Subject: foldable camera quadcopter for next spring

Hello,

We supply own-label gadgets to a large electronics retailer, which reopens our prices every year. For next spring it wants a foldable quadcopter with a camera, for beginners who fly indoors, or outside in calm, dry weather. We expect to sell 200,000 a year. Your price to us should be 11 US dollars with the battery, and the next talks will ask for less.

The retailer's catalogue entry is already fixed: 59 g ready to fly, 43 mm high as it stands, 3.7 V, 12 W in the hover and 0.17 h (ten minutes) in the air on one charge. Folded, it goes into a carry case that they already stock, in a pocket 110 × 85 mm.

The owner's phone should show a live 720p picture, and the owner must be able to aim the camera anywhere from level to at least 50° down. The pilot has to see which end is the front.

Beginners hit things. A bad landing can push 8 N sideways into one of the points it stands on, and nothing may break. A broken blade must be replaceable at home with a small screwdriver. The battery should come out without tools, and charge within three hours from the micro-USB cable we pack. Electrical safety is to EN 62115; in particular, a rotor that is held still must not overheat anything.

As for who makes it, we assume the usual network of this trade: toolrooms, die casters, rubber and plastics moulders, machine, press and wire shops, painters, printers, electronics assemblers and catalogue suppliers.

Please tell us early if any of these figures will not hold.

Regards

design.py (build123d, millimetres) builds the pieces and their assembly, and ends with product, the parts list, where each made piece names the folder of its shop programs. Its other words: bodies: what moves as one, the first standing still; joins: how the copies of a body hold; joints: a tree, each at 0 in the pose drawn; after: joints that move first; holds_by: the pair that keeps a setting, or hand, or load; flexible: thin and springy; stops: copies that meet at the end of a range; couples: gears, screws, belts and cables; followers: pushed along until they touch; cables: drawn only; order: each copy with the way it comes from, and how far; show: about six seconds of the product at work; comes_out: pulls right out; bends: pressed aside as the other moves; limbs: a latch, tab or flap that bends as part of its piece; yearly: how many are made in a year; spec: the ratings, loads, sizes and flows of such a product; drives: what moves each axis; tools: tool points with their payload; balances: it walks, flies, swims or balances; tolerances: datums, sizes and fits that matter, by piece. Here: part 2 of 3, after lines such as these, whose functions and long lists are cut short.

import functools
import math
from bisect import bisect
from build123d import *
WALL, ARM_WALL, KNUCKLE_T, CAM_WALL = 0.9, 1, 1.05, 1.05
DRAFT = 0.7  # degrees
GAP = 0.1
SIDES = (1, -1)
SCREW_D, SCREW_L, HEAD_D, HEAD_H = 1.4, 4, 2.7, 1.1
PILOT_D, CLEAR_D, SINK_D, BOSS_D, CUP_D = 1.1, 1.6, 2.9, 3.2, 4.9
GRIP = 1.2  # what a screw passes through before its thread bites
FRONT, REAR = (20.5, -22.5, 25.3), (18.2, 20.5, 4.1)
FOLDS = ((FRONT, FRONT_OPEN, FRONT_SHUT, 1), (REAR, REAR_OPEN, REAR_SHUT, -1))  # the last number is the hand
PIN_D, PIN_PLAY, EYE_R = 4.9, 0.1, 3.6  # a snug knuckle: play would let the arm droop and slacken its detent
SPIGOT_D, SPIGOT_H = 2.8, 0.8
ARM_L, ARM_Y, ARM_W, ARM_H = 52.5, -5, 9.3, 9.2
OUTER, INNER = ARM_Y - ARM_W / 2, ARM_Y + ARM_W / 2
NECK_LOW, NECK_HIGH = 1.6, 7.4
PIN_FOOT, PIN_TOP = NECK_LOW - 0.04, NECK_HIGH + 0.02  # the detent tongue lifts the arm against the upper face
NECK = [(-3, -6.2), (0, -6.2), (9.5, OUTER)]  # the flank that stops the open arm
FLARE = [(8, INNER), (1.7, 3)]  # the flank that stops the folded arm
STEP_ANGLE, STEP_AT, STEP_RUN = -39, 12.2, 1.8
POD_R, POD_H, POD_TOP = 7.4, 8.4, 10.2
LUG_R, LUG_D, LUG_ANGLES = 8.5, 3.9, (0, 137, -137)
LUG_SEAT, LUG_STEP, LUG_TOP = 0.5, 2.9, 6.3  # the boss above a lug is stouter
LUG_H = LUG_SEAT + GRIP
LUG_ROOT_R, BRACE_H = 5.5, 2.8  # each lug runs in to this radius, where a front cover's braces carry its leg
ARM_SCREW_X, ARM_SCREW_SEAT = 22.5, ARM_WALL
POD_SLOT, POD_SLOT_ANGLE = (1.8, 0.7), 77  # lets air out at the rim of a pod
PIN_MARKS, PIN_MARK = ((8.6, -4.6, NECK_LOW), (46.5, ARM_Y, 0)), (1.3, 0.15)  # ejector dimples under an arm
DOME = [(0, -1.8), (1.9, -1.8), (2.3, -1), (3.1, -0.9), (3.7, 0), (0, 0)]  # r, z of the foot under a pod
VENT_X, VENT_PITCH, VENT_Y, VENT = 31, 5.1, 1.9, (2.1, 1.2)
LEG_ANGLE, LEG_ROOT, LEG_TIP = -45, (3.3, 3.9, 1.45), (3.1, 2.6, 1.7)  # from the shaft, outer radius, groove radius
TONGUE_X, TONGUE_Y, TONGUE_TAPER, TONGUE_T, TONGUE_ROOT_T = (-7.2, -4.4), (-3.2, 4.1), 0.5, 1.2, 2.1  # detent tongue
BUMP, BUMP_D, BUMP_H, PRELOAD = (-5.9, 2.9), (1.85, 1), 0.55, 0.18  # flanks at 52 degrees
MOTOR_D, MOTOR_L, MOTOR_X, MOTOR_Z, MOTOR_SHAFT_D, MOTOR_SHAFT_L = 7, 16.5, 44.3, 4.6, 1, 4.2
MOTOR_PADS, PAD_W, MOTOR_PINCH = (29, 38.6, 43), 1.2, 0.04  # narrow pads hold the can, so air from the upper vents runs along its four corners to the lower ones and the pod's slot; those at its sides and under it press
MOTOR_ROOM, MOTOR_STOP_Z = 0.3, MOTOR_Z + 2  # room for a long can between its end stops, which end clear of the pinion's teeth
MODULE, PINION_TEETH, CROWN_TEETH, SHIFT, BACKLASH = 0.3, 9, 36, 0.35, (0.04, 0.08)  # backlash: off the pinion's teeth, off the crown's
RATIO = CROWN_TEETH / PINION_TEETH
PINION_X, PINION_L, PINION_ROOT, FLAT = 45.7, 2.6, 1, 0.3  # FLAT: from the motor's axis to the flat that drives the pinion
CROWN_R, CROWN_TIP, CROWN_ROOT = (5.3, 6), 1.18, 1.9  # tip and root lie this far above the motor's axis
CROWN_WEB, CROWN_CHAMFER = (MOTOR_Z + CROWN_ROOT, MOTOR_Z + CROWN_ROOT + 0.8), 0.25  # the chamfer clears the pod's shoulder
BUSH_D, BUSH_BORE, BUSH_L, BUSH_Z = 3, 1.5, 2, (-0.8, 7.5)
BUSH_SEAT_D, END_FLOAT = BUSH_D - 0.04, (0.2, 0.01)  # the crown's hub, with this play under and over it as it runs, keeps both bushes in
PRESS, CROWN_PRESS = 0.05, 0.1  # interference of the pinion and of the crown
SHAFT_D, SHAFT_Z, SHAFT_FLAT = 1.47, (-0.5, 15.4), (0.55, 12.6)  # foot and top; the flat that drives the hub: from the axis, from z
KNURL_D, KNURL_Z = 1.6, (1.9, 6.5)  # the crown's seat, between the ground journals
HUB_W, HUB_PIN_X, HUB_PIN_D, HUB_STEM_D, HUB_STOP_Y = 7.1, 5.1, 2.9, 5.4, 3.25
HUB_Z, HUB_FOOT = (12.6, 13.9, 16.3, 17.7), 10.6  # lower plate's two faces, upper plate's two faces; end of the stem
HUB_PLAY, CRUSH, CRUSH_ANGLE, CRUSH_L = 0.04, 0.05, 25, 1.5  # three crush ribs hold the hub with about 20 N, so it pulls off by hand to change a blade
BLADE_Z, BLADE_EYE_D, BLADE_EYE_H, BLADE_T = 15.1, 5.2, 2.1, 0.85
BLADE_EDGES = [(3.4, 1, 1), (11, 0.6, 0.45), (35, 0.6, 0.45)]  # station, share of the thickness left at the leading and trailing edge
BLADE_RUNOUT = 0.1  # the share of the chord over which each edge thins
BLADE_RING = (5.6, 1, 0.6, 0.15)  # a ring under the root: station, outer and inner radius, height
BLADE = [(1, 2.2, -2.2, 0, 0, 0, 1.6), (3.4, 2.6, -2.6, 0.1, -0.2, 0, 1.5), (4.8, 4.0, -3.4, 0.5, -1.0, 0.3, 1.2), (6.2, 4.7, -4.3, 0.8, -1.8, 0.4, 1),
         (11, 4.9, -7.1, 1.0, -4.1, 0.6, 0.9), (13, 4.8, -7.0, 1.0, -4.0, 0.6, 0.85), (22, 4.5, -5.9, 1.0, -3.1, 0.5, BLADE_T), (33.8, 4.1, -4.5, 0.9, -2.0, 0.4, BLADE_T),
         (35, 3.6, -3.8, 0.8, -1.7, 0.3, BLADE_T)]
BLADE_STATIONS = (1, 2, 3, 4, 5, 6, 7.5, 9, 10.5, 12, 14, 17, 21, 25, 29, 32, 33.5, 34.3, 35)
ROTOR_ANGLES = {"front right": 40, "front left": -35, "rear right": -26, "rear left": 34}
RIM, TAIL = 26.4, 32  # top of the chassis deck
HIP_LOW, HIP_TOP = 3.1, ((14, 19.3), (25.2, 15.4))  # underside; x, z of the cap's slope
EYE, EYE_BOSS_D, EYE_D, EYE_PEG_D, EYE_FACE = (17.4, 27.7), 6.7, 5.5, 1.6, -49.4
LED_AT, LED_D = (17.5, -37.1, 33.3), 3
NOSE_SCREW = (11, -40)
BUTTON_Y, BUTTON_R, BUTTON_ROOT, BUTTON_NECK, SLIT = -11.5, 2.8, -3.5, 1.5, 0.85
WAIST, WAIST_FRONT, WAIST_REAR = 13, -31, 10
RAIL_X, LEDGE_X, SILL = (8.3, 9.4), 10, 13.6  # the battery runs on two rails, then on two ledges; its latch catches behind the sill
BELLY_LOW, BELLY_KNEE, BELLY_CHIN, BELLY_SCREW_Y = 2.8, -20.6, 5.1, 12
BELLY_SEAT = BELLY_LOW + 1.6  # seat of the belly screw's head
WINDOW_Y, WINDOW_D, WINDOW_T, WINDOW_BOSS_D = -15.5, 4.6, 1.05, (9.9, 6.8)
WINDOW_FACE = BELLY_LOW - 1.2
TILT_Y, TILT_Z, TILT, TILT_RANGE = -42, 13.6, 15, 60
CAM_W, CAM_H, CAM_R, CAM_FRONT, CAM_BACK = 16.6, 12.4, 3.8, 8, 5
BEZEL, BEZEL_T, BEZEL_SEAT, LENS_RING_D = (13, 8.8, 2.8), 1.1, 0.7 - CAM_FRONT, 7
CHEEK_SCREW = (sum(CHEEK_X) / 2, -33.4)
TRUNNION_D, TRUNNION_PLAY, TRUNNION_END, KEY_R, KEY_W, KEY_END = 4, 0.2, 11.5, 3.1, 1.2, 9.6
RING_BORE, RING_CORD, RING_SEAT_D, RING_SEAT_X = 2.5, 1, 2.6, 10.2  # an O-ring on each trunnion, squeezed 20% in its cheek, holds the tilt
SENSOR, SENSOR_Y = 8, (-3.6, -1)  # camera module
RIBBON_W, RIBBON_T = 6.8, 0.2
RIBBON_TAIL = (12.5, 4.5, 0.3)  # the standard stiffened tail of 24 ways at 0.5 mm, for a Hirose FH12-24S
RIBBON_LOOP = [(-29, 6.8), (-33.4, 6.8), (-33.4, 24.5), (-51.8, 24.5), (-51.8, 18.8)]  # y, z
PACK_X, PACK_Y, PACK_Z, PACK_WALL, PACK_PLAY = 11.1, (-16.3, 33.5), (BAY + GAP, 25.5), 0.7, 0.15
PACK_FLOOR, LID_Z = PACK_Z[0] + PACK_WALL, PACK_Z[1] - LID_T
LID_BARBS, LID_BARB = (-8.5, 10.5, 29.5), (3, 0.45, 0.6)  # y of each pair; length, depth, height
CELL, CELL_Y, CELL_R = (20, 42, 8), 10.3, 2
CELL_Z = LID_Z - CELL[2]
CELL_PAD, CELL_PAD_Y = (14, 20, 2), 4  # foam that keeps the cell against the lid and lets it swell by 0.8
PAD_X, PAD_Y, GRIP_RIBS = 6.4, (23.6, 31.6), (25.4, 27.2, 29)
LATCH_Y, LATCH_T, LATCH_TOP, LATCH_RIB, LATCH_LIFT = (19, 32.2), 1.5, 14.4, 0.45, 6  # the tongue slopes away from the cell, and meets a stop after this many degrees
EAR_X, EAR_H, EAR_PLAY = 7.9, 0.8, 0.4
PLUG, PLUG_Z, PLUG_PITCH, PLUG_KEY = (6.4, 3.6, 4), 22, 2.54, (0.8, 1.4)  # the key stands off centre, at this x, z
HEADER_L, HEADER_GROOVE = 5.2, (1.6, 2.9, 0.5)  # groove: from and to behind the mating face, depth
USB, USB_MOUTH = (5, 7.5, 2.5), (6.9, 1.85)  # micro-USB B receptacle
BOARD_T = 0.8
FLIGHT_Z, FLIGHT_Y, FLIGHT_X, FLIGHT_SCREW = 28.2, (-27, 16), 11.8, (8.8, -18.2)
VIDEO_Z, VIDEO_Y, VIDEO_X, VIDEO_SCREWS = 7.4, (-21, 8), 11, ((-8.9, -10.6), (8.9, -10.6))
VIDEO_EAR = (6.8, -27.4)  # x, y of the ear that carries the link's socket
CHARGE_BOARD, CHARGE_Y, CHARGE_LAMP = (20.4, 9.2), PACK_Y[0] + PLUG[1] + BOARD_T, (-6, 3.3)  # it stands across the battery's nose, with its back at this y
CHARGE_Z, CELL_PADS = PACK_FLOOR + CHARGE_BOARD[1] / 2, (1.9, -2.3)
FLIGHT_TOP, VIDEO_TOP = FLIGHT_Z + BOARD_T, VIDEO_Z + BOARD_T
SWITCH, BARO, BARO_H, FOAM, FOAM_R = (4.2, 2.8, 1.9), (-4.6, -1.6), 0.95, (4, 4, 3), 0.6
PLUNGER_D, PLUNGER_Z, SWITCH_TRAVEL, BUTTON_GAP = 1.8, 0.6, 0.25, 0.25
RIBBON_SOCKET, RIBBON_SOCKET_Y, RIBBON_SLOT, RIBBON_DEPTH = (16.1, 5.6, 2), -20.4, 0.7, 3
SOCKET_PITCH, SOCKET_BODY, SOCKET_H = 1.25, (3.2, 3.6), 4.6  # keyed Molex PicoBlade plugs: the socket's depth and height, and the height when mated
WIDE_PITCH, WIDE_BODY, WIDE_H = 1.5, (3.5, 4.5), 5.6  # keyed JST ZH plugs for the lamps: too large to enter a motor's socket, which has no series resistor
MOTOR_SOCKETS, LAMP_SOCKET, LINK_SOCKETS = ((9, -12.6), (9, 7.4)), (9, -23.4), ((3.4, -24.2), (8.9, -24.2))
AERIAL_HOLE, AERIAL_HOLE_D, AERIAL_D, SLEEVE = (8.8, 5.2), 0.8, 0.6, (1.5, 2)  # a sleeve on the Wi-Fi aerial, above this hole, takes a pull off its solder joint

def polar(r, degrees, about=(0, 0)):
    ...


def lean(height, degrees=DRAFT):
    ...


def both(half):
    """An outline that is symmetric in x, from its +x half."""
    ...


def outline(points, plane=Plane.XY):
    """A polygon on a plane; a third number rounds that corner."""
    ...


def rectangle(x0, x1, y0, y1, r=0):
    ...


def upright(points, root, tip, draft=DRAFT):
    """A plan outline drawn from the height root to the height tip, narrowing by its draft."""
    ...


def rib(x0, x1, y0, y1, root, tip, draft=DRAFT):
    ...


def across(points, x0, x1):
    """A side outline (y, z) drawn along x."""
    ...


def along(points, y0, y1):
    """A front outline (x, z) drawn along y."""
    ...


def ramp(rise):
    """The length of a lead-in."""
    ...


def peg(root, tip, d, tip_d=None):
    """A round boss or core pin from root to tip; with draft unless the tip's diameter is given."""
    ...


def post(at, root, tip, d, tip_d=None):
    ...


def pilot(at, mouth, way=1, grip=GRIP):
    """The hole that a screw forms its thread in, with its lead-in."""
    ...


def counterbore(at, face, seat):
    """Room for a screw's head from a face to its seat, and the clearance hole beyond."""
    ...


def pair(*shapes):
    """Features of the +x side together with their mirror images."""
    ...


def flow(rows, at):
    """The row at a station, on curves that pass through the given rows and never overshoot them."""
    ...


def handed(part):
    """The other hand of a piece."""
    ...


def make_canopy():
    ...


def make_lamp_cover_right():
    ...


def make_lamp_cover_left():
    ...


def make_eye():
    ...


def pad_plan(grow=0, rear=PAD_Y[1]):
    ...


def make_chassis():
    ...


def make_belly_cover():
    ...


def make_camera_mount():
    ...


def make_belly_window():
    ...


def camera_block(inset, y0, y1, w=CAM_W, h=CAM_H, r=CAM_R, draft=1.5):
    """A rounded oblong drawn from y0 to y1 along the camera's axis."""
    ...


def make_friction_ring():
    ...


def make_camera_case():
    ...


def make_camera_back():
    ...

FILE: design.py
def make_bezel():
    with BuildPart() as bezel:
        with BuildSketch():
            RectangleRounded(*BEZEL)
            Circle(LENS_RING_D / 2 + 0.12, mode=Mode.SUBTRACT)
        extrude(amount=BEZEL_T)
    return bezel.part


def make_lens_ring():
    r = LENS_RING_D / 2
    with BuildPart() as ring:
        revolve(outline([(2.15, 0), (r, 0), (r, 1.4), (r - 0.5, 1.4), (r - 0.75, 1.1), (r - 1, 1.1), (2.15, 0.75)], Plane.XZ), Axis.Z)
    return ring.part


def make_camera_module():
    """Image sensor with its JPEG encoder in a holder, with a screwed lens."""
    with BuildPart() as module:
        add(camera_block(0, *SENSOR_Y, SENSOR, SENSOR, 0.4, 0))
        add([peg((0, SENSOR_Y[0], 0), (0, -CAM_FRONT + 0.9, 0), 5.6, 5.6), peg((0, -CAM_FRONT + 0.9, 0), (0, -CAM_FRONT + 0.1, 0), 4.2, 4.2)])
        add(peg((0, -CAM_FRONT + 0.1, 0), (0, -CAM_FRONT + 0.5, 0), 3, 1.6), mode=Mode.SUBTRACT)
    return module.part


def on_camera(y, z):
    return polar(z, TILT + 90, polar(y, TILT, (TILT_Y, TILT_Z)))


def ribbon_path():
    """Out of the belly, up behind the camera, and in a loop over it."""
    start = VIDEO_TOP + RIBBON_SLOT
    way = [(RIBBON_SOCKET_Y + RIBBON_DEPTH, start), (RIBBON_SOCKET_Y - 4, start), *RIBBON_LOOP, on_camera(0.5, CAM_H / 2 + 1), on_camera(0.5, 3.5), on_camera(SENSOR_Y[1], 3.5)]
    with BuildLine(Plane.YZ) as path:
        FilletPolyline(*way, radius=(4, 4, 2.6, 4.5, 2.6, 2.2, 0.9, 0.7))
    return Wire(path.line.edges())


def make_ribbon():
    """The camera's 24-way polyimide ribbon. Its tail goes through the belly's slot end on, like a toggle."""
    spine = ribbon_path()
    with BuildPart() as ribbon:
        with BuildSketch(Plane(spine @ 0, x_dir=(1, 0, 0), z_dir=spine % 0)):
            Rectangle(RIBBON_W, RIBBON_T)
        sweep(path=spine)
        (width, length, thickness), (_, y, z) = RIBBON_TAIL, spine @ 0
        add(upright(both([(width / 2, y), (width / 2, y - length + 1), (RIBBON_W / 2, y - length)]), z - thickness / 2, z + thickness / 2, 0))
    return ribbon.part


# ---------------------------------------------------------------- arms
POD = (ARM_L, ARM_Y)
LUGS = [polar(LUG_R, a, POD) for a in LUG_ANGLES]
ARM_SCREWS = [(ARM_SCREW_X, ARM_Y, ARM_SCREW_SEAT), *((*at, LUG_SEAT) for at in LUGS)]  # x, y, height of the head's seat


def stepped(beam, neck, to, shift=0):
    """All between the height `to` and a face that lies at `beam` along the arm and at `neck` on the knuckle."""
    side = [(-30, neck), (STEP_AT + shift, neck), (STEP_AT + shift + STEP_RUN, beam), (90, beam), (90, to), (-30, to)]
    return along(side, -70, 70).rotate(Axis.Z, STEP_ANGLE)


def from_seam(to):
    """All between the height `to` and the seam of an arm's shell and cover."""
    return stepped(ARM_WALL, NECK_LOW + KNUCKLE_T, to, ARM_WALL / 2)


def arm_plan(inset=0):
    (x0, y0), (x1, y1), (x2, y2) = NECK
    (x3, y3), (x4, y4) = FLARE
    return [(x0 - 2 * inset, y0 + inset), (x1 + 0.17 * inset, y1 + inset), (x2 + 0.17 * inset, y2 + inset), (ARM_L, OUTER + inset), (ARM_L, INNER - inset),
            (x3 - 0.23 * inset, y3 - inset), (x4, y4 - 1.1 * inset), (x0 - 2 * inset, -1 + 2 * inset)]


def arm_skin(inset=0):
    """The arm shell's outer body, or with an inset its room: beam, knuckle and gear pod."""
    r, low, stout = POD_R - inset, ARM_WALL - 2 * bool(inset), inset * KNUCKLE_T / ARM_WALL  # the side walls are as thick as the knuckle
    crest = [(MOTOR_X + 0.2 - inset / 2, ARM_H - inset), (MOTOR_X + 1.2 - inset / 2, POD_H - 0.1 - inset), (60, POD_H - 0.1 - inset), (60, 15), (MOTOR_X + 0.2 - inset / 2, 15)]
    pod = [(0, low), (r, low), (r - 0.1, POD_H - inset), (r - 0.6 + inset / 3, POD_H - inset), (r - 1 + inset / 3, POD_H + 0.8 - inset), (4.4 - inset / 3, POD_TOP - inset), (0, POD_TOP - inset)]
    with BuildPart() as skin:
        add(upright(arm_plan(stout), low, ARM_H - inset, 0.55))
        add([stepped(ARM_H - inset, NECK_HIGH - stout, 20, inset / 2), along(crest, -15, 5)], mode=Mode.SUBTRACT)
        add(Solid.revolve(outline(pod, Plane.XZ), 360, Axis.Z).moved(Location(POD)))
    return skin.part.solid()


def vents(low, high):
    with BuildSketch(Plane.XY.offset(low)) as holes:
        with Locations((VENT_X + VENT_PITCH, ARM_Y)):
            with GridLocations(VENT_PITCH, 2 * VENT_Y, 3, 2):
                SlotOverall(*VENT)
    return [Solid.extrude(face, (0, 0, high - low)) for face in holes.sketch.faces()]


def radial(angle, r0, r1, width, low, high):
    """A rib that runs out from a pod's axis."""
    return rib(r0, r1, -width / 2, width / 2, low, high, 0).rotate(Axis.Z, angle).moved(Location(POD))


def lugs(grow=0):
    """The cover's screw lugs, at their full width and depth from the screw to well inside the shell's rim."""
    return [post(at, 0, LUG_H, LUG_D + grow, LUG_D + grow) + radial(angle, LUG_ROOT_R, LUG_R, LUG_D + grow, 0, LUG_H) for at, angle in zip(LUGS, LUG_ANGLES)]


def pod_slot():
    return radial(POD_SLOT_ANGLE, POD_R - 2, POD_R + 1, POD_SLOT[0], 0, ARM_WALL + POD_SLOT[1])


def motor_pads():
    """At each station a pad on the roof, which sets the motor's height, and a rib on each side wall that grips it."""
    roof, grip, wall, pads = ARM_H - ARM_WALL / 2, MOTOR_D / 2 - MOTOR_PINCH, ARM_W / 2 - ARM_WALL / 2, []
    for x in MOTOR_PADS[::2]:
        x0, x1 = x - PAD_W / 2, x + PAD_W / 2
        pads.append(rib(x0, x1, ARM_Y - PAD_W / 2, ARM_Y + PAD_W / 2, roof, MOTOR_Z + MOTOR_D / 2, 0))
        for s in SIDES:
            side = [(ARM_Y + s * y, z) for y, z in ((wall, roof), (grip + 0.04, roof), (grip, MOTOR_Z), (grip, MOTOR_Z - 0.6), (wall, MOTOR_Z - 1.9))]
            pads.append(across(side, x0, x1))
    return pads


@functools.cache
def make_arm_shell_a():
    tower, roof, back = BUSH_Z[1] + 0.3, ARM_H - ARM_WALL / 2, MOTOR_X - MOTOR_L - MOTOR_ROOM
    with BuildPart() as shell:
        add(arm_skin())
        for at in LUGS:
            add([post(at, LUG_H, LUG_STEP, LUG_D), post(at, LUG_STEP, LUG_TOP - 0.4, BOSS_D), post(at, LUG_TOP - 0.4, LUG_TOP, BOSS_D - 0.1, BOSS_D - 0.9)])
        add(arm_skin(ARM_WALL), mode=Mode.SUBTRACT)
        add(post((0, 0), NECK_LOW + KNUCKLE_T, NECK_HIGH, 2 * EYE_R))
        add(from_seam(-5), mode=Mode.SUBTRACT)
        add([post((0, 0), NECK_LOW, NECK_HIGH, PIN_D + PIN_PLAY), *lugs(GAP), pod_slot()], mode=Mode.SUBTRACT)
        add([post(at, 0, LUG_H, LUG_D + 2, LUG_D + 2) & arm_skin(WALL) for at in LUGS[1:]], mode=Mode.SUBTRACT)
        # Motor pads and end stops, bush tower and screw boss
        add(motor_pads())
        add(rib(back - 1, back, ARM_Y - 1, ARM_Y + 1, roof, MOTOR_STOP_Z))
        add(rib(MOTOR_X, MOTOR_X + 1, ARM_Y - 1, ARM_Y + 1, POD_H, MOTOR_STOP_Z))
        add([post(POD, POD_TOP - ARM_WALL / 2, tower, BUSH_D + 2 * ARM_WALL), post(ARM_SCREWS[0], roof, ARM_SCREW_SEAT + GRIP, BOSS_D)])
        add([post(POD, BUSH_Z[1], BUSH_Z[1] + BUSH_L, BUSH_SEAT_D, BUSH_SEAT_D), post(POD, tower, tower + 0.3, BUSH_D + 0.3, BUSH_SEAT_D),
             post(POD, BUSH_Z[1], POD_TOP + 1, BUSH_BORE + 0.4, BUSH_BORE + 0.4)], mode=Mode.SUBTRACT)
        add([hole for at in ARM_SCREWS for hole in pilot(at, at[2] + GRIP)], mode=Mode.SUBTRACT)
        add(post(ARM_SCREWS[0], MOTOR_Z, ARM_H - ARM_WALL, PILOT_D, PILOT_D), mode=Mode.SUBTRACT)  # cored to the roof, against sink
        add(vents(ARM_H - ARM_WALL - 0.1, ARM_H + 1), mode=Mode.SUBTRACT)
    return shell.part


def make_arm_shell_b():
    return handed(make_arm_shell_a())


@functools.cache
def make_rear_cover_a():
    (outer, inner), (root, tip), (end, side) = TONGUE_X, TONGUE_Y, NECK[0]
    tongue = [(outer - TONGUE_TAPER, side, 3), (end - GAP, side), (end - GAP, root), (inner, root, 0.6), (inner, tip, 1), (outer, tip, 1)]
    gusset = [(inner, side), (0, side), (0, 0), (end - 2 * GAP, 0), (end - 2 * GAP, root, 0.55), (inner, root)]  # rounds the slot between tongue and eye
    with BuildPart() as cover:
        add([upright(arm_plan(), 0, 3, 0), post(POD, 0, 3, 2 * POD_R, 2 * POD_R), post((0, 0), 0, 3, 2 * EYE_R, 2 * EYE_R), upright(gusset, 0, 3, 0)])
        add([stepped(0, NECK_LOW, -5), from_seam(5)], mode=Mode.SUBTRACT)
        # Screw lugs, which enter notches in the shell's rim and locate the cover
        add(lugs())
        add(post(ARM_SCREWS[0], 0, ARM_SCREW_SEAT + GRIP, CUP_D - 0.2))
        # Dome with the lower bush's seat; a pad presses the motor up into the shell
        add(Solid.revolve(outline(DOME, Plane.XZ), 360, Axis.Z).moved(Location(POD)))
        add(rib(MOTOR_PADS[1] - 2, MOTOR_PADS[1] + 2, ARM_Y - PAD_W / 2, ARM_Y + PAD_W / 2, ARM_WALL - 0.1, MOTOR_Z - MOTOR_D / 2 + MOTOR_PINCH, 0))
        add([post(POD, BUSH_Z[0], 2, BUSH_SEAT_D, BUSH_SEAT_D), post(POD, ARM_WALL, ARM_WALL - 0.3, BUSH_D + 0.7, BUSH_SEAT_D), post((0, 0), 0, 3, PIN_D + PIN_PLAY, PIN_D + PIN_PLAY)], mode=Mode.SUBTRACT)
        add([hole for at in ARM_SCREWS for hole in counterbore(at, 0, at[2])], mode=Mode.SUBTRACT)
        add([*vents(-1, ARM_WALL + 0.05), *(post(at, at[2], at[2] + PIN_MARK[1], PIN_MARK[0]) for at in PIN_MARKS)], mode=Mode.SUBTRACT)
        # Detent tongue and bump; it thickens into a stout root, so that it bends along its length
        top, stout = NECK_LOW + TONGUE_T, NECK_LOW + TONGUE_ROOT_T
        link = (upright(gusset, NECK_LOW, stout, 0) & rib(inner, 0, side + KNUCKLE_T + GAP, -2.3, 0, 5, 0)) - post((0, 0), 0, 5, 2 * (EYE_R + GAP), 2 * (EYE_R + GAP))
        profile = across([(side, NECK_LOW), (side, stout), (root - 0.8, stout), (root + 0.3, top), (tip, top), (tip, NECK_LOW)], outer - TONGUE_TAPER, 0)
        add([(upright(tongue, NECK_LOW, stout, 0) + link) & profile, post(BUMP, NECK_LOW, NECK_LOW - BUMP_H, *BUMP_D)])
    return cover.part


def make_rear_cover_b():
    return handed(make_rear_cover_a())


@functools.cache
def make_front_cover_a():
    (root_at, root_r, root_groove), (tip_at, tip_r, tip_groove) = LEG_ROOT, LEG_TIP
    sections = []
    for z, at, r, groove, back in ((0, root_at, root_r, root_groove, 0.45), (-FRONT[2], tip_at, tip_r, tip_groove, 0)):
        with BuildSketch(Plane((*POD, z), x_dir=(*polar(1, LEG_ANGLE), 0), z_dir=(0, 0, 1))) as crescent:
            with BuildLine():
                x = at - back
                ThreePointArc((x, -r), (at + r, 0), (x, r))
                Line((x, r), (x, groove))
                ThreePointArc((x, groove), (x + groove, 0), (x, -groove))
                Line((x, -groove), (x, -r))
            make_face()
        sections.append(crescent.sketch.face())
    with BuildPart() as cover:
        add(make_rear_cover_a())
        loft(sections, ruled=True)
        # Braces over the leg: an arc between the lugs beside it, and a spoke round the bush to the third
        low, collar = ARM_WALL - 0.1, BUSH_D + 0.9
        section = Plane((*POD, 0), (*polar(1, LUG_ANGLES[2] - 8), 0), (*polar(1, LUG_ANGLES[2] - 98), 0))
        revolve(outline(rectangle(LUG_ROOT_R - GAP, POD_R - ARM_WALL - GAP, low, BRACE_H), section), Axis((*POD, 0), (0, 0, 1)), 16 - LUG_ANGLES[2])
        add([post(POD, low, BRACE_H - 0.3, collar + 2 * ARM_WALL) - post(POD, low, BRACE_H, collar, collar + GAP),
             *(radial(angle, collar / 2 + 0.3, LUG_ROOT_R + 0.5, 1.2, low, BRACE_H - 0.3) for angle in (LEG_ANGLE, LUG_ANGLES[1]))])
    return cover.part


def make_front_cover_b():
    return handed(make_front_cover_a())


# ---------------------------------------------------------------- drive
def make_motor():
    """The can, along z, with its front face at z = 0."""
    with BuildPart() as can:
        Cylinder(MOTOR_D / 2, MOTOR_L, align=(Align.CENTER, Align.CENTER, Align.MAX))
        chamfer(can.edges().filter_by(GeomType.CIRCLE), 0.3)
        Cylinder(MOTOR_SHAFT_D / 2 + 0.015, MOTOR_L - 1.5, align=(Align.CENTER, Align.CENTER, Align.MAX), mode=Mode.SUBTRACT)
    return can.part


def make_motor_shaft():
    with BuildPart() as shaft:
        add(post((0, 0), 1.55 - MOTOR_L, MOTOR_SHAFT_L, MOTOR_SHAFT_D, MOTOR_SHAFT_D))
        add(rib(FLAT, 1, -1, 1, PINION_X - MOTOR_X, MOTOR_SHAFT_L, 0), mode=Mode.SUBTRACT)
    return shaft.part


def tooth_half_angle(r):
    """Half the angle that a pinion tooth spans at a radius (20 degree involute)."""
    alpha, pitch_r = math.radians(20), MODULE * PINION_TEETH / 2
    at_r = math.acos(min(pitch_r * math.cos(alpha) / r, 1))
    return MODULE * (math.pi / 2 + 2 * SHIFT * math.tan(alpha)) / (2 * pitch_r) + math.tan(alpha) - alpha - math.tan(at_r) + at_r


def pinion_mouth():
    """The lead-in for the motor's shaft; it leaves the flat, which seats on the shaft's shoulder."""
    return post((0, 0), 0, 0.3, MOTOR_SHAFT_D + PRESS, MOTOR_SHAFT_D - PRESS) & rib(-1, FLAT, -1, 1, 0, PINION_L, 0)


def make_pinion():
    pitch_r, bore = MODULE * PINION_TEETH / 2, MOTOR_SHAFT_D - PRESS
    root, base, tip = PINION_ROOT, pitch_r * math.cos(math.radians(20)), pitch_r + MODULE * (0.9 + SHIFT)
    radii, pitch = [base + (tip - base) * t for t in (0, 0.4, 1)], 360 / PINION_TEETH
    half = lambda r: math.degrees(tooth_half_angle(r) - BACKLASH[0] / (2 * pitch_r))
    with BuildPart() as pinion:
        with BuildSketch():
            with BuildLine():
                for k in range(PINION_TEETH):
                    a = k * pitch
                    for s in SIDES:
                        ThreePointArc(*(polar(r, a + s * half(r)) for r in radii))
                    Line(polar(tip, a - half(tip)), polar(tip, a + half(tip)))
                    Polyline(polar(base, a + half(base)), polar(root, a + half(base)), polar(root, a + pitch - half(base)), polar(base, a + pitch - half(base)))
            make_face()
        extrude(amount=PINION_L)
        add([post((0, 0), 0, PINION_L, bore, bore) & rib(-1, FLAT, -1, 1, 0, PINION_L, 0), pinion_mouth()], mode=Mode.SUBTRACT)
    return pinion.part


def crown_tooth():
    """At each radius the crown is a rack that rolls on the pinion there."""
    sections = []
    for r in CROWN_R:
        rolling = r / RATIO
        slope = math.tan(math.acos(MODULE * PINION_TEETH / 2 * math.cos(math.radians(20)) / rolling))
        half = lambda depth: math.pi * r / CROWN_TEETH - rolling * tooth_half_angle(rolling) - BACKLASH[1] / 2 + (depth - rolling) * slope
        foot = min(half(CROWN_ROOT), math.pi * r / CROWN_TEETH - 0.1)
        sections.append(outline(both([(foot, MOTOR_Z + CROWN_ROOT + 0.05), (half(CROWN_TIP), MOTOR_Z + CROWN_TIP)]), Plane.YZ.offset(r - 0.05 * (r == CROWN_R[1]))).outer_wire())
    return Solid.make_loft(sections, ruled=True)


def make_crown_gear():
    (under, top), bore = CROWN_WEB, (KNURL_D - CROWN_PRESS) / 2
    low, high = BUSH_Z[0] + BUSH_L + END_FLOAT[0], BUSH_Z[1] - END_FLOAT[1]
    with BuildPart() as gear:
        revolve(outline([(bore + 0.15, low), (1.45, low), (1.55, under), (CROWN_R[1], under), (CROWN_R[1], top - CROWN_CHAMFER), (CROWN_R[1] - CROWN_CHAMFER, top), (1.55, top), (1.45, high), (bore + 0.15, high), (bore, high - 0.3), (bore, low + 0.3)], Plane.XZ), Axis.Z)
        add([crown_tooth().rotate(Axis.Z, (k + 0.5) * 360 / CROWN_TEETH) for k in range(CROWN_TEETH)])
        with Locations((0, 0, top)), PolarLocations(3.4, 6):
            Cylinder(1.25, 3, mode=Mode.SUBTRACT)
    return gear.part


def shaft_flat(grow=0):
    return rib(SHAFT_FLAT[0] + grow, 2, -1, 1, SHAFT_FLAT[1] + 5 * grow, SHAFT_Z[1], 0)


def make_rotor_shaft():
    """Hardened and ground, at full diameter up into the hub; knurled under the crown gear."""
    (foot, top), r = SHAFT_Z, SHAFT_D / 2
    seat = [(r, KNURL_Z[0]), (KNURL_D / 2, KNURL_Z[0]), (KNURL_D / 2, KNURL_Z[1]), (r, KNURL_Z[1])]
    with BuildPart() as shaft:
        revolve(outline([(0, foot), (r - 0.15, foot), (r, foot + 0.3), *seat, (r, top - 0.3), (r - 0.15, top), (0, top)], Plane.XZ), Axis.Z)
        add(shaft_flat(), mode=Mode.SUBTRACT)
    return shaft.part


def make_bush():
    with BuildPart() as bush:
        with BuildSketch():
            Circle(BUSH_D / 2)
            Circle(BUSH_BORE / 2, mode=Mode.SUBTRACT)
        extrude(amount=BUSH_L)
        chamfer(bush.edges().filter_by(GeomType.CIRCLE), 0.1)
    return bush.part


# ---------------------------------------------------------------- rotor
HUB_PINS = [(s * HUB_PIN_X, 0) for s in SIDES]
HUB_BLOCK = HUB_PIN_X - BLADE_EYE_D / 2 - 0.3
HUB_SEAT = HUB_Z[1] - 0.3 - GRIP


def hub_plate(z):
    with BuildSketch(Plane.XY.offset(z)) as plate:
        SlotCenterToCenter(2 * HUB_PIN_X, HUB_W)
    return plate.sketch


def make_hub():
    bore, top = SHAFT_D + 2 * HUB_PLAY, SHAFT_Z[1]
    crest, start = SHAFT_D / 2 - CRUSH, top - CRUSH_L
    crush_rib = Solid.revolve(outline([(bore / 2, start - 0.3), (crest, start), (crest, top), (1, top), (1, start - 0.3)], Plane.XZ), CRUSH_ANGLE, Axis.Z)
    with BuildPart() as hub:
        extrude(hub_plate(HUB_Z[0]), amount=HUB_Z[1] - HUB_Z[0])
        fillet(hub.edges().group_by(Axis.Z)[0], 0.4)
        add([post((0, 0), HUB_Z[0], HUB_FOOT, HUB_STEM_D, HUB_STEM_D - 0.8), *(post(at, HUB_Z[0], HUB_SEAT - 0.5, 4.4, 4) for at in HUB_PINS)])
        # Middle block with the one rib a side that stops the blades
        add([post((0, 0), HUB_Z[1], HUB_Z[2], 3.6), *pair(rib(HUB_BLOCK - 1, HUB_BLOCK, -HUB_STOP_Y, HUB_STOP_Y, HUB_Z[1], HUB_Z[2], 0))])
        add([post((0, 0), HUB_FOOT, top, bore, bore) - shaft_flat(HUB_PLAY / 2), post((0, 0), HUB_FOOT, HUB_FOOT + 0.3, bore + 0.4, bore)], mode=Mode.SUBTRACT)
        add([crush_rib.rotate(Axis.Z, angle - CRUSH_ANGLE / 2) for angle in (75, 180, 285)])
        for at in HUB_PINS:
            add([*counterbore(at, HUB_SEAT - 0.5, HUB_SEAT), post(at, HUB_Z[1], HUB_Z[1] - 0.3, HUB_PIN_D + 0.1, HUB_PIN_D + 0.1)], mode=Mode.SUBTRACT)
    return hub.part


def make_hub_cap():
    with BuildPart() as cap:
        extrude(hub_plate(HUB_Z[2]), amount=HUB_Z[3] - HUB_Z[2])
        fillet(cap.edges().group_by(Axis.Z)[-1], 0.4)
        add([post(at, HUB_Z[2], HUB_Z[1] - 0.3, HUB_PIN_D) for at in HUB_PINS])
        with BuildSketch(Plane.XY.offset(HUB_Z[3])):  # three sunk rings
            with Locations(*HUB_PINS, (0, 0)):
                Circle(2.1)
                Circle(1.1, mode=Mode.SUBTRACT)
        extrude(amount=-0.35, mode=Mode.SUBTRACT)
        add([hole for at in HUB_PINS for hole in pilot(at, HUB_Z[1] - 0.3)], mode=Mode.SUBTRACT)
        add(post((0, 0), HUB_Z[2], HUB_Z[3], 1.2, 1.2), mode=Mode.SUBTRACT)
    return cap.part


def blade_camber(x):
    """Leading edge, crest and trailing edge of the blade's middle line, and its thickness."""
    _, lead, trail, high, low, camber, thick = flow(BLADE, x)
    return [(lead, high), ((lead + trail) / 2, (high + low) / 2 + camber + 0.02), (trail, low)], thick


@functools.cache
def make_blade_ccw():
    sections = []
    for x in BLADE_STATIONS:
        line, thick = blade_camber(x)
        _, lead, trail = flow(BLADE_EDGES, max(x, BLADE_EDGES[0][0]))
        middle = Edge.make_spline([Vector(p) for p in line])
        shares = {0: lead, BLADE_RUNOUT: 1, 0.3: 1, 0.5: 1, 0.7: 1, 1 - BLADE_RUNOUT: 1, 1: trail}
        top, under = ([middle @ t + (0, s * share * thick / 2) for t, share in shares.items()] for s in SIDES)
        with BuildSketch(Plane.YZ.offset(x)) as section:
            with BuildLine():
                Spline(*top)
                Line(top[-1], under[-1])
                Spline(*under[::-1])
                Line(under[0], top[0])
            make_face()
        sections.append(section.sketch.face())
    with BuildPart() as blade:
        loft(sections)
        Cylinder(BLADE_EYE_D / 2, BLADE_EYE_H)
        Cylinder(HUB_PIN_D / 2 + 0.1, 5, mode=Mode.SUBTRACT)
        x, outer, inner, high = BLADE_RING
        (_, (y, z), _), thick = blade_camber(x)
        add(post((x, y), z, z - thick / 2 - 2 * high, 2 * outer) - post((x, y), z, z - thick, 2 * inner, 2 * inner))
    return blade.part


def make_blade_cw():
    return handed(make_blade_ccw())


# ---------------------------------------------------------------- battery
def pack_plan(inset=0):
    return rectangle(-PACK_X + inset, PACK_X - inset, PACK_Y[0] + inset, PACK_Y[1] - inset, 1 - inset)


def pack_room():
    return upright(pack_plan(PACK_WALL), PACK_Z[1], PACK_FLOOR, 0.55)

def latch_opening():
    return rib(-EAR_X - 0.7, EAR_X + 0.7, LATCH_Y[0], PACK_Y[1] - PACK_WALL - 0.15, LATCH_TOP, PACK_FLOOR + GAP, 0)


def pad_room():
    return upright(pad_plan(-PACK_WALL, PAD_Y[1] - PACK_WALL), LATCH_TOP + GAP, HIP_LOW + 0.3 + PACK_WALL)


def socket_notch():
    return rib(-PLUG[0] / 2 - GAP, PLUG[0] / 2 + GAP, PACK_Y[0] - 1, PACK_Y[0] + 1, PLUG_Z - PLUG[2] / 2 - GAP, PACK_Z[1], -DRAFT)


def pack_windows():
    """Windows in the side walls for the lid's barbs and for the charging plug."""
    (length, _, high), inside, y = LID_BARB, PACK_X - 1, CHARGE_Y - BOARD_T - USB[2] / 2
    catches = [rib(inside, PACK_X + 1, at - length / 2 - 0.2, at + length / 2 + 0.2, LID_Z - high - 0.4, LID_Z - 0.08, 0) for at in LID_BARBS]
    return [*pair(*catches), rib(inside, PACK_X + 1, y - USB[2] / 2, y + USB[2] / 2, CHARGE_Z - USB[1] / 2, CHARGE_Z + USB[1] / 2, 0)]


@functools.cache
def make_battery_tray():
    (low, rim), (root, end), wall = PACK_Z, LATCH_Y, PACK_X - PACK_WALL / 2
    ear, under = TAIL - WALL - EAR_PLAY, LATCH_TOP - LATCH_T
    heel = [(root - 4, low), (root - 1.5, PACK_FLOOR - LATCH_T), (root, PACK_FLOOR - LATCH_T), (root, low)]
    tongue = [heel[2], (PAD_Y[0], under), (end, under), (end, LATCH_TOP), (PAD_Y[0], LATCH_TOP), (root, PACK_FLOOR)]
    with BuildPart() as tray:
        add(upright(pack_plan(), rim, low, 0.55))
        add([pack_room(), latch_opening(), socket_notch(), *pack_windows()], mode=Mode.SUBTRACT)
        add(across([(PACK_Y[0], low), (PACK_Y[0], low + 0.5), (PACK_Y[0] + ramp(0.5), low)], -WAIST, WAIST), mode=Mode.SUBTRACT)
        # Latch: a tongue tied to the side walls at its root, the thumb pad, and two ears that catch behind the chassis's sill
        add([across(tongue, -PAD_X, PAD_X), across(heel, -EAR_X, EAR_X), rib(-wall, wall, root - 2.8, root, PACK_FLOOR - GAP, PACK_FLOOR + LATCH_RIB, 15)])
        add(upright(pad_plan(), under, HIP_LOW + 0.3))
        add(pad_room(), mode=Mode.SUBTRACT)
        add([across([(y - 0.6, HIP_LOW + 0.4), (y - 0.3, HIP_LOW - 0.3), (y + 0.3, HIP_LOW - 0.3), (y + 0.6, HIP_LOW + 0.4)], -4, 4) for y in GRIP_RIBS])
        add(pair(across([(ear - 2.7, LATCH_TOP), (ear - 2.7, SILL + 0.3), (ear - 0.7, SILL - EAR_H), (ear, SILL - EAR_H), (ear, LATCH_TOP)], PAD_X - 0.2, EAR_X)))
        # Ribs between the charging board and the cell, and a low one ahead of the board
        add(pair(rib(wall - 2.5, wall, CHARGE_Y + 0.02, CHARGE_Y + 0.9, PACK_FLOOR - GAP, LID_Z - 1, 0.55)))
        add(rib(-wall, PLUG[0] / 2, CHARGE_Y - BOARD_T - 0.75, CHARGE_Y - BOARD_T - 0.05, PACK_FLOOR - GAP, PACK_FLOOR + 0.5, 0))
    return tray.part


def make_battery_lid():
    (length, depth, high), edge, top, (root, end) = LID_BARB, PACK_X - PACK_WALL - 0.05, PACK_Z[1], LATCH_Y
    lip_z, rear, tab = LID_Z - GAP - high, PACK_Y[1] - PACK_WALL - 0.15, PLUG[0] / 2
    stop = LATCH_TOP + lean(end - root, LATCH_LIFT)
    barb = [(edge - GAP, LID_Z - GAP), (edge + 0.05 + depth, LID_Z - GAP), (edge + 0.05 + depth, LID_Z - 0.25), (edge, lip_z), (edge - GAP, lip_z)]
    with BuildPart() as lid:
        add(upright(pack_plan(PACK_WALL + 0.05), LID_Z, top, 0))
        # A lip along each side, with barbs that snap into the tray's windows
        add(pair(rib(edge - 0.65, edge, CHARGE_Y + 1.1, rear - 0.3, LID_Z, lip_z, 0), *(along(barb, y - length / 2, y + length / 2) for y in LID_BARBS)))
        # A tab that shuts the socket's notch, and a hole over the charging lamp
        add(rib(-tab, tab, PACK_Y[0], PACK_Y[0] + 1, top, PLUG_Z + PLUG[2] / 2 + GAP, 0))
        add(post((CHARGE_LAMP[0], CHARGE_Y - BOARD_T - 0.9), LID_Z, top, 1.2, 1.2), mode=Mode.SUBTRACT)
        # A post behind the cell, which the latch meets a millimetre short of the pouch
        add(upright(both([(4, end - 0.8), (4, rear), (3.2, rear), (3.2, end + 0.05)]), LID_Z, stop, 0.55))
    return lid.part


def make_cell_pad():
    with BuildPart() as foam:
        with BuildSketch():
            RectangleRounded(*CELL_PAD[:2], FOAM_R)
        extrude(amount=CELL_PAD[2])
    return foam.part


def make_cell():
    with BuildPart() as cell:
        Box(*CELL, align=(Align.CENTER, Align.CENTER, Align.MIN))
        fillet(cell.edges().filter_by(Axis.Y), CELL_R)
    return cell.part


def make_battery_socket():
    """Its mating face lies at y = 0."""
    (width, length, high), x = PLUG, PLUG_PITCH / 2
    with BuildPart() as socket:
        Box(width, length, high, align=(Align.CENTER, Align.MIN, Align.CENTER))
        add(pair(peg((x, 0, 0), (x, 3.3, 0), 1.05, 1.05), peg((x, 0, 0), (x, 0.6, 0), 2, 1.05)), mode=Mode.SUBTRACT)
        add(rib(PLUG_KEY[0] - 0.7, PLUG_KEY[0] + 0.7, 0, 2, PLUG_KEY[1] - 0.3, high, 0), mode=Mode.SUBTRACT)
    return socket.part


def make_battery_header():
    """A right-angle header that hangs under the flight board."""
    (start, end, depth), half, x = HEADER_GROOVE, PLUG[0] / 2, PLUG_PITCH / 2
    side = [(half, 0), (half, -start), (half - depth, -start), (half - depth, -end), (half, -end), (half, -HEADER_L)]
    with BuildPart() as header:
        add(upright(both(side), -PLUG[2] / 2, FLIGHT_Z - PLUG_Z, 0))
        add(rib(1 - half, half - 1, 1.8 - HEADER_L, 0, PLUG[2] / 2, FLIGHT_Z - PLUG_Z, 0), mode=Mode.SUBTRACT)
        add(pair(peg((x, 0, 0), (x, 2.6, 0), 1, 1), peg((x, 2.6, 0), (x, 3.1, 0), 1, 0.4)))
        add(rib(PLUG_KEY[0] - 0.35, PLUG_KEY[0] + 0.35, 0, 1.4, PLUG_KEY[1], PLUG[2] / 2 - GAP, 0))
    return header.part


def make_charging_socket():
    """Its mouth lies at x = 0."""
    with BuildPart() as socket:
        Box(*USB, align=(Align.MAX, Align.CENTER, Align.MIN))
        fillet(socket.edges().filter_by(Axis.X), 0.5)
        with Locations((0, 0, USB[2] / 2)):
            Box(3.5, *USB_MOUTH, align=(Align.MAX, Align.CENTER, Align.CENTER), mode=Mode.SUBTRACT)
            Box(3.5, 5, 0.6, align=(Align.MAX, Align.CENTER, Align.MAX))
    return socket.part


# ---------------------------------------------------------------- boards and small parts
FLIGHT_HOLES = [(s * FLIGHT_SCREW[0], FLIGHT_SCREW[1]) for s in SIDES]
FLIGHT_PLAN = both([(FLIGHT_X, FLIGHT_Y[0]), (FLIGHT_X, -1), (WAIST - 0.2, 0), (WAIST - 0.2, 8), (FLIGHT_X, 9), (FLIGHT_X, 10.4), (6.2, 14.6), (6.2, FLIGHT_Y[1])])
VIDEO_PLAN = [(-VIDEO_X, VIDEO_Y[1]), (-VIDEO_X, -12), (1.7 - VIDEO_X, -13.7), (1.7 - VIDEO_X, VIDEO_Y[0]), (VIDEO_EAR[0] - 1, VIDEO_Y[0]), (VIDEO_EAR[0], VIDEO_Y[0] - 1), VIDEO_EAR,
              (VIDEO_X - 0.6, VIDEO_EAR[1]), (VIDEO_X, VIDEO_EAR[1] + 0.6), (VIDEO_X, VIDEO_Y[1])]
CHARGE_PLAN = both([(CHARGE_BOARD[0] / 2, s * CHARGE_BOARD[1] / 2) for s in (-1, 1)])


def bare_board(plan, holes, *wire_holes):
    with BuildPart() as board:
        extrude(outline(plan), amount=BOARD_T, dir=(0, 0, 1))
        for at in holes:
            with Locations(at):
                Hole(CLEAR_D / 2)
        for at in wire_holes:
            with Locations(at):
                Hole(AERIAL_HOLE_D / 2)
    return board.part


def make_flight_board():
    return bare_board(FLIGHT_PLAN, FLIGHT_HOLES)


def make_video_board():
    return bare_board(VIDEO_PLAN, VIDEO_SCREWS, AERIAL_HOLE)


def make_charging_board():
    return bare_board(CHARGE_PLAN, [])


def make_socket(poles, pitch=SOCKET_PITCH, body=SOCKET_BODY, mated=SOCKET_H):
    """Upright header of a wire-to-board series, with its key slot; pin 1 lies toward -x."""
    width, half = (poles - 1) * pitch + 3, body[0] / 2 - 0.5
    with BuildPart() as socket:
        Box(width, *body, align=(Align.CENTER, Align.CENTER, Align.MIN))
        add([rib(0.5 - width / 2, width / 2 - 0.5, -half, half, 1.2, mated, 0), rib(-0.4, 0.4, 1, 2, 1.2, mated, 0)], mode=Mode.SUBTRACT)
    return socket.part


def make_plug(poles, pitch=SOCKET_PITCH, body=SOCKET_BODY, mated=SOCKET_H):
    width, half = (poles - 1) * pitch + 2, body[0] / 2 - 0.5
    with BuildPart() as plug:
        add([rib(-width / 2, width / 2, -half - 0.015, half + 0.015, 1.2, mated, 0), rib(-0.35, 0.35, 1, body[0] / 2, 1.2, mated, 0),
             rib(-width / 2 - 0.5, width / 2 + 0.5, -half, half, mated - 0.6, mated, 0)])
    return plug.part


def make_wide_pitch_socket():
    return make_socket(2, WIDE_PITCH, WIDE_BODY, WIDE_H)


def make_wide_pitch_plug():
    return make_plug(2, WIDE_PITCH, WIDE_BODY, WIDE_H)


def make_ribbon_socket():
    with BuildPart() as socket:
        Box(*RIBBON_SOCKET, align=(Align.CENTER, Align.MIN, Align.MIN))
        width, _, thickness = RIBBON_TAIL
        add(rib(-width / 2 - 0.03, width / 2 + 0.03, -1, RIBBON_DEPTH, RIBBON_SLOT - thickness / 2, RIBBON_SLOT + thickness / 2, 0), mode=Mode.SUBTRACT)
    return socket.part


def make_power_switch():
    with BuildPart() as switch:
        Box(*SWITCH[:2], SWITCH[2] - 0.5, align=(Align.CENTER, Align.CENTER, Align.MIN))
        add(post((0, 0), PLUNGER_Z - SWITCH_TRAVEL, SWITCH[2], PLUNGER_D + 0.06, PLUNGER_D + 0.06), mode=Mode.SUBTRACT)
    return switch.part


def make_switch_plunger():
    with BuildPart() as plunger:
        add(post((0, 0), PLUNGER_Z, SWITCH[2], PLUNGER_D, PLUNGER_D))
    return plunger.part


def make_barometer_foam():
    with BuildPart() as foam:
        with BuildSketch():
            RectangleRounded(*FOAM[:2], FOAM_R)
        extrude(amount=FOAM[2])
    return foam.part


def make_aerial_sleeve():
    with BuildPart() as sleeve:
        with BuildSketch():
            Circle(SLEEVE[0] / 2)
            Circle(AERIAL_D / 2, mode=Mode.SUBTRACT)
        extrude(amount=SLEEVE[1])
    return sleeve.part


def make_led():
    with BuildPart() as led:
        revolve(outline([(0, 0), (1.9, 0), (1.9, 1), (1.5, 1), (1.5, 5.15, 1.45), (0, 5.15)], Plane.XZ), Axis.Z)
        add(pair(rib(1, 1.5, -0.25, 0.25, 0, -4, 0)))
    return led.part


def make_screw():
    r = SCREW_D / 2
    with BuildPart() as screw:
        revolve(outline([(0, -SCREW_L), (0.15, -SCREW_L), (r, 1.1 - SCREW_L), (r, 0), (HEAD_D / 2, 0), (HEAD_D / 2, HEAD_H, 0.55), (0, HEAD_H)], Plane.XZ), Axis.Z)
        slot = along(both([(0.2, 0.3), (0.9, HEAD_H + 0.1)]), -0.18, 0.18)
        add([slot, slot.rotate(Axis.Z, 90)], mode=Mode.SUBTRACT)
    return screw.part


# ---------------------------------------------------------------- places
class Corner:
    """One arm with its drive and rotor."""

    def __init__(self, number, name, fold, side):
        pivot, opened, shut, hand = fold
        self.number, self.name, self.side, self.hand, self.front = number, name, side, hand * side, hand > 0
        self.pivot, self.fold = (side * pivot[0], *pivot[1:]), side * (shut - opened)
        self.heading = opened if side > 0 else 180 - opened
        self.arm = Location(self.pivot, (0, 0, self.heading))
        self.pod = self.on(*POD)
        self.motor = self.on(MOTOR_X, ARM_Y, MOTOR_Z) * Rot(0, 90, 180)
        self.rotor = Location(self.pod.position, (0, 0, ROTOR_ANGLES[name]))
        self.blades = [self.rotor * Rot(0, 0, a) * Pos(HUB_PIN_X, 0, BLADE_Z) for a in (0, 180)]

    def on(self, x, y, z=0):
        return self.arm * Pos(x, self.hand * y, z)


FR, FL, RR, RL = CORNERS = [Corner(k + 1, name, FOLDS[k // 2], SIDES[k % 2]) for k, name in enumerate(ROTOR_ANGLES)]
# Pin 1 is the cell's plus in every socket; in a motor's it lies away from the MOSFET
TWO_POLE = [Location((s * x, y, FLIGHT_TOP), (0, 0, 90 * way)) for (x, y), way in zip(MOTOR_SOCKETS, SIDES) for s in SIDES]
WIDE = [Location((s * LAMP_SOCKET[0], LAMP_SOCKET[1], FLIGHT_TOP), (0, 0, -90)) for s in SIDES]
THREE_POLE = [Location((*LINK_SOCKETS[0], FLIGHT_TOP)), Location((*LINK_SOCKETS[1], VIDEO_TOP), (0, 0, 90))]
CAMERA = Location((0, TILT_Y, TILT_Z), (TILT, 0, 0))
UP, FORWARD = Rot(180, 0, 0), Rot(90, 0, 0)
CHARGER = Pos(0, CHARGE_Y, CHARGE_Z) * FORWARD

if __name__ == "__main__":
    here, screw, bush, eye, led = Location(), make_screw(), make_bush(), make_eye(), make_led()
    shell_a, shell_b, blade_cw, blade_ccw = make_arm_shell_a(), make_arm_shell_b(), make_blade_cw(), make_blade_ccw()
    motor, motor_shaft, pinion, crown, shaft, hub, hub_cap = make_motor(), make_motor_shaft(), make_pinion(), make_crown_gear(), make_rotor_shaft(), make_hub(), make_hub_cap()
    assembly = Compound(children=[
        here * make_chassis(),  # Chassis-1
        here * make_canopy(),  # Canopy-1
        here * make_lamp_cover_right(),  # Lamp cover right-1
        here * make_lamp_cover_left(),  # Lamp cover left-1
        *[Pos(s * EYE[0], EYE_FACE + WALL, EYE[1]) * FORWARD * eye for s in SIDES],  # Eye
        *[Pos(s * LED_AT[0], *LED_AT[1:]) * FORWARD * led for s in SIDES],  # Lamp
        Pos(0, 0, FLIGHT_Z) * make_flight_board(),  # Flight board-1
        Pos(*BARO, FLIGHT_TOP + BARO_H) * make_barometer_foam(),  # Barometer foam-1
        Pos(0, BUTTON_Y, FLIGHT_TOP) * make_power_switch(),  # Power switch-1
        Pos(0, BUTTON_Y, FLIGHT_TOP) * make_switch_plunger(),  # Switch plunger-1
        *[place * make_socket(2) for place in TWO_POLE],  # Two pole socket
        *[place * make_plug(2) for place in TWO_POLE],  # Two pole plug
        *[place * make_wide_pitch_socket() for place in WIDE],  # Wide pitch socket
        *[place * make_wide_pitch_plug() for place in WIDE],  # Wide pitch plug
        *[place * make_socket(3) for place in THREE_POLE],  # Three pole socket
        *[place * make_plug(3) for place in THREE_POLE],  # Three pole plug
        Pos(0, RIBBON_SOCKET_Y, VIDEO_TOP) * make_ribbon_socket(),  # Ribbon socket-1
        Pos(0, PACK_Y[0], PLUG_Z) * make_battery_header(),  # Battery header-1
        here * make_belly_cover(),  # Belly cover-1
        Pos(0, WINDOW_Y, WINDOW_FACE) * make_belly_window(),  # Belly window-1
        Pos(0, 0, VIDEO_Z) * make_video_board(),  # Video board-1
        Pos(*AERIAL_HOLE, VIDEO_TOP) * make_aerial_sleeve(),  # Aerial sleeve-1
        here * make_camera_mount(),  # Camera mount-1
        CAMERA * make_camera_case(),  # Camera case-1
        CAMERA * make_camera_back(),  # Camera back-1
        CAMERA * make_camera_module(),  # Camera module-1
        CAMERA * Pos(0, BEZEL_SEAT, 0) * FORWARD * make_bezel(),  # Bezel-1
        CAMERA * Pos(0, BEZEL_SEAT, 0) * FORWARD * make_lens_ring(),  # Lens ring-1
        *[CAMERA * Pos(s * (RING_SEAT_X + TRUNNION_END) / 2, 0, 0) * Rot(0, 90, 0) * make_friction_ring() for s in SIDES],  # Friction ring
        here * make_ribbon(),  # Camera ribbon-1
        here * make_battery_tray(),  # Battery tray-1
        here * make_battery_lid(),  # Battery lid-1
        Pos(0, CELL_Y, CELL_Z) * make_cell(),  # Cell-1
        Pos(0, CELL_PAD_Y, PACK_FLOOR) * make_cell_pad(),  # Cell pad-1
        Pos(0, PACK_Y[0], PLUG_Z) * make_battery_socket(),  # Battery socket-1
        CHARGER * make_charging_board(),  # Charging board-1
        CHARGER * Pos(CHARGE_BOARD[0] / 2, 0, BOARD_T) * make_charging_socket(),  # Charging socket-1
        *[c.arm * shell_a for c in (FR, RL)],  # Arm shell A
        *[c.arm * shell_b for c in (FL, RR)],  # Arm shell B
        FR.arm * make_front_cover_a(),  # Front cover A-1
        FL.arm * make_front_cover_b(),  # Front cover B-1
        RL.arm * make_rear_cover_a(),  # Rear cover A-1
        RR.arm * make_rear_cover_b(),  # Rear cover B-1
        *[c.motor * motor for c in CORNERS],  # Motor
        *[c.motor * motor_shaft for c in CORNERS],  # Motor shaft
        *[c.motor * Pos(0, 0, PINION_X - MOTOR_X) * pinion for c in CORNERS],  # Pinion
        *[c.pod * crown for c in CORNERS],  # Crown gear
        *[c.rotor * shaft for c in CORNERS],  # Rotor shaft
        *[c.pod * Pos(0, 0, z) * bush for c in CORNERS for z in BUSH_Z],  # Bush
        *[c.rotor * hub for c in CORNERS],  # Hub
        *[c.rotor * hub_cap for c in CORNERS],  # Hub cap
        *[place * blade_cw for c in (FR, RL) for place in c.blades],  # Blade CW
        *[place * blade_ccw for c in (FL, RR) for place in c.blades],  # Blade CCW
        *[c.on(*at) * UP * screw for c in CORNERS for at in ARM_SCREWS],  # Screw
        *[c.rotor * Pos(*at, HUB_SEAT) * UP * screw for c in CORNERS for at in HUB_PINS],  # Screw
        *[c.on(0, 0, PIN_TOP - SPIGOT_H - GRIP) * UP * screw for c in CORNERS],  # Screw
        *[Pos(s * NOSE_SCREW[0], NOSE_SCREW[1], RIM) * UP * screw for s in SIDES],  # Screw
        *[Pos(s * CHEEK_SCREW[0], CHEEK_SCREW[1], TILT_Z + GRIP) * screw for s in SIDES],  # Screw
        Pos(0, BELLY_SCREW_Y, BELLY_SEAT) * UP * screw,  # Screw
        *[Pos(*at, FLIGHT_TOP) * screw for at in FLIGHT_HOLES],  # Screw
        *[Pos(*at, VIDEO_TOP) * screw for at in VIDEO_SCREWS],  # Screw
    ])


# ---------------------------------------------------------------- product
WHITE, BLACK, ORANGE = "#eeedf3 plastic", "#1b1b1e plastic", "#f26a1b plastic"
X, Y, Z, BELOW, AHEAD = [1, 0, 0], [0, 1, 0], [0, 0, 1], [0, 0, -1], [0, -1, 0]
BLADE_SWING, DETENT_LIFT, BUTTON_PRESS = 95, 5.5, 5
RATED_TORQUE, PEAK_TORQUE, FOLD_TORQUE = 0.0019, 0.0032, 0.035  # N m at a rotor, on 1.2 A and at the 2 A limit; N m at which a detent lets its arm swing
ROTOR_RPM = 10000  # at full throttle, with 0.08 ohm between the cell's 3.7 V and the switches: 1.5 times the weight; it hovers at 8150 on 1.7 mN m
MOTOR = "coreless brushed motor 716, 3.7 V, 70000 rpm, 0.6 ohm, stall 3 mN m, 1 mm shaft with a flat"
LANDING = 8  # N on a front foot that catches and drives its arm against the stop; pushed the other way, the arm folds
PUSH_SWITCH = "tactile push switch 4.2 x 2.8 x 1.9, with its own return spring, 2 N, 50 mA"
CONNECTOR = "keyed board-mounted battery connector, 2 poles, 2.54 mm pitch, 9 A"


def made(name, material="ABS", finish=WHITE):
    return name, {"folder": name.lower().replace(" ", "_"), "material": material, "finish": finish}


def copies(name, first, count):
    return [f"{name}-{first + k}" for k in range(count)]


def put(names, way=None, travel=15, **more):
    return {"put": [names] if isinstance(names, str) else names, **({"from": way, "travel": travel} if way else {}), **more}


def cable(d, colour, *runs):
    """A lead through runs of (body, points); it leaves each point toward the next."""
    bodies, points = zip(*((body, Vector(p)) for body, *run in runs for p in run))
    legs = [(b - a).normalized() for a, b in zip(points, points[1:])]
    ways = [legs[0], *((a + b).normalized() for a, b in zip(legs, legs[1:])), legs[-1]]
    return {"d": d, "finish": f"{colour} plastic", "through": [[body, [round(v, 2) for v in p], [round(v, 3) for v in way]] for body, p, way in zip(bodies, points, ways)]}


bodies, joints, joins, stops, couples, drives, limbs, followers, cables, order = {"frame": []}, [], [], [], [], [], [], [], [], []
stow, spin = {}, {}
SOCKET_TOP = FLIGHT_TOP + SOCKET_H
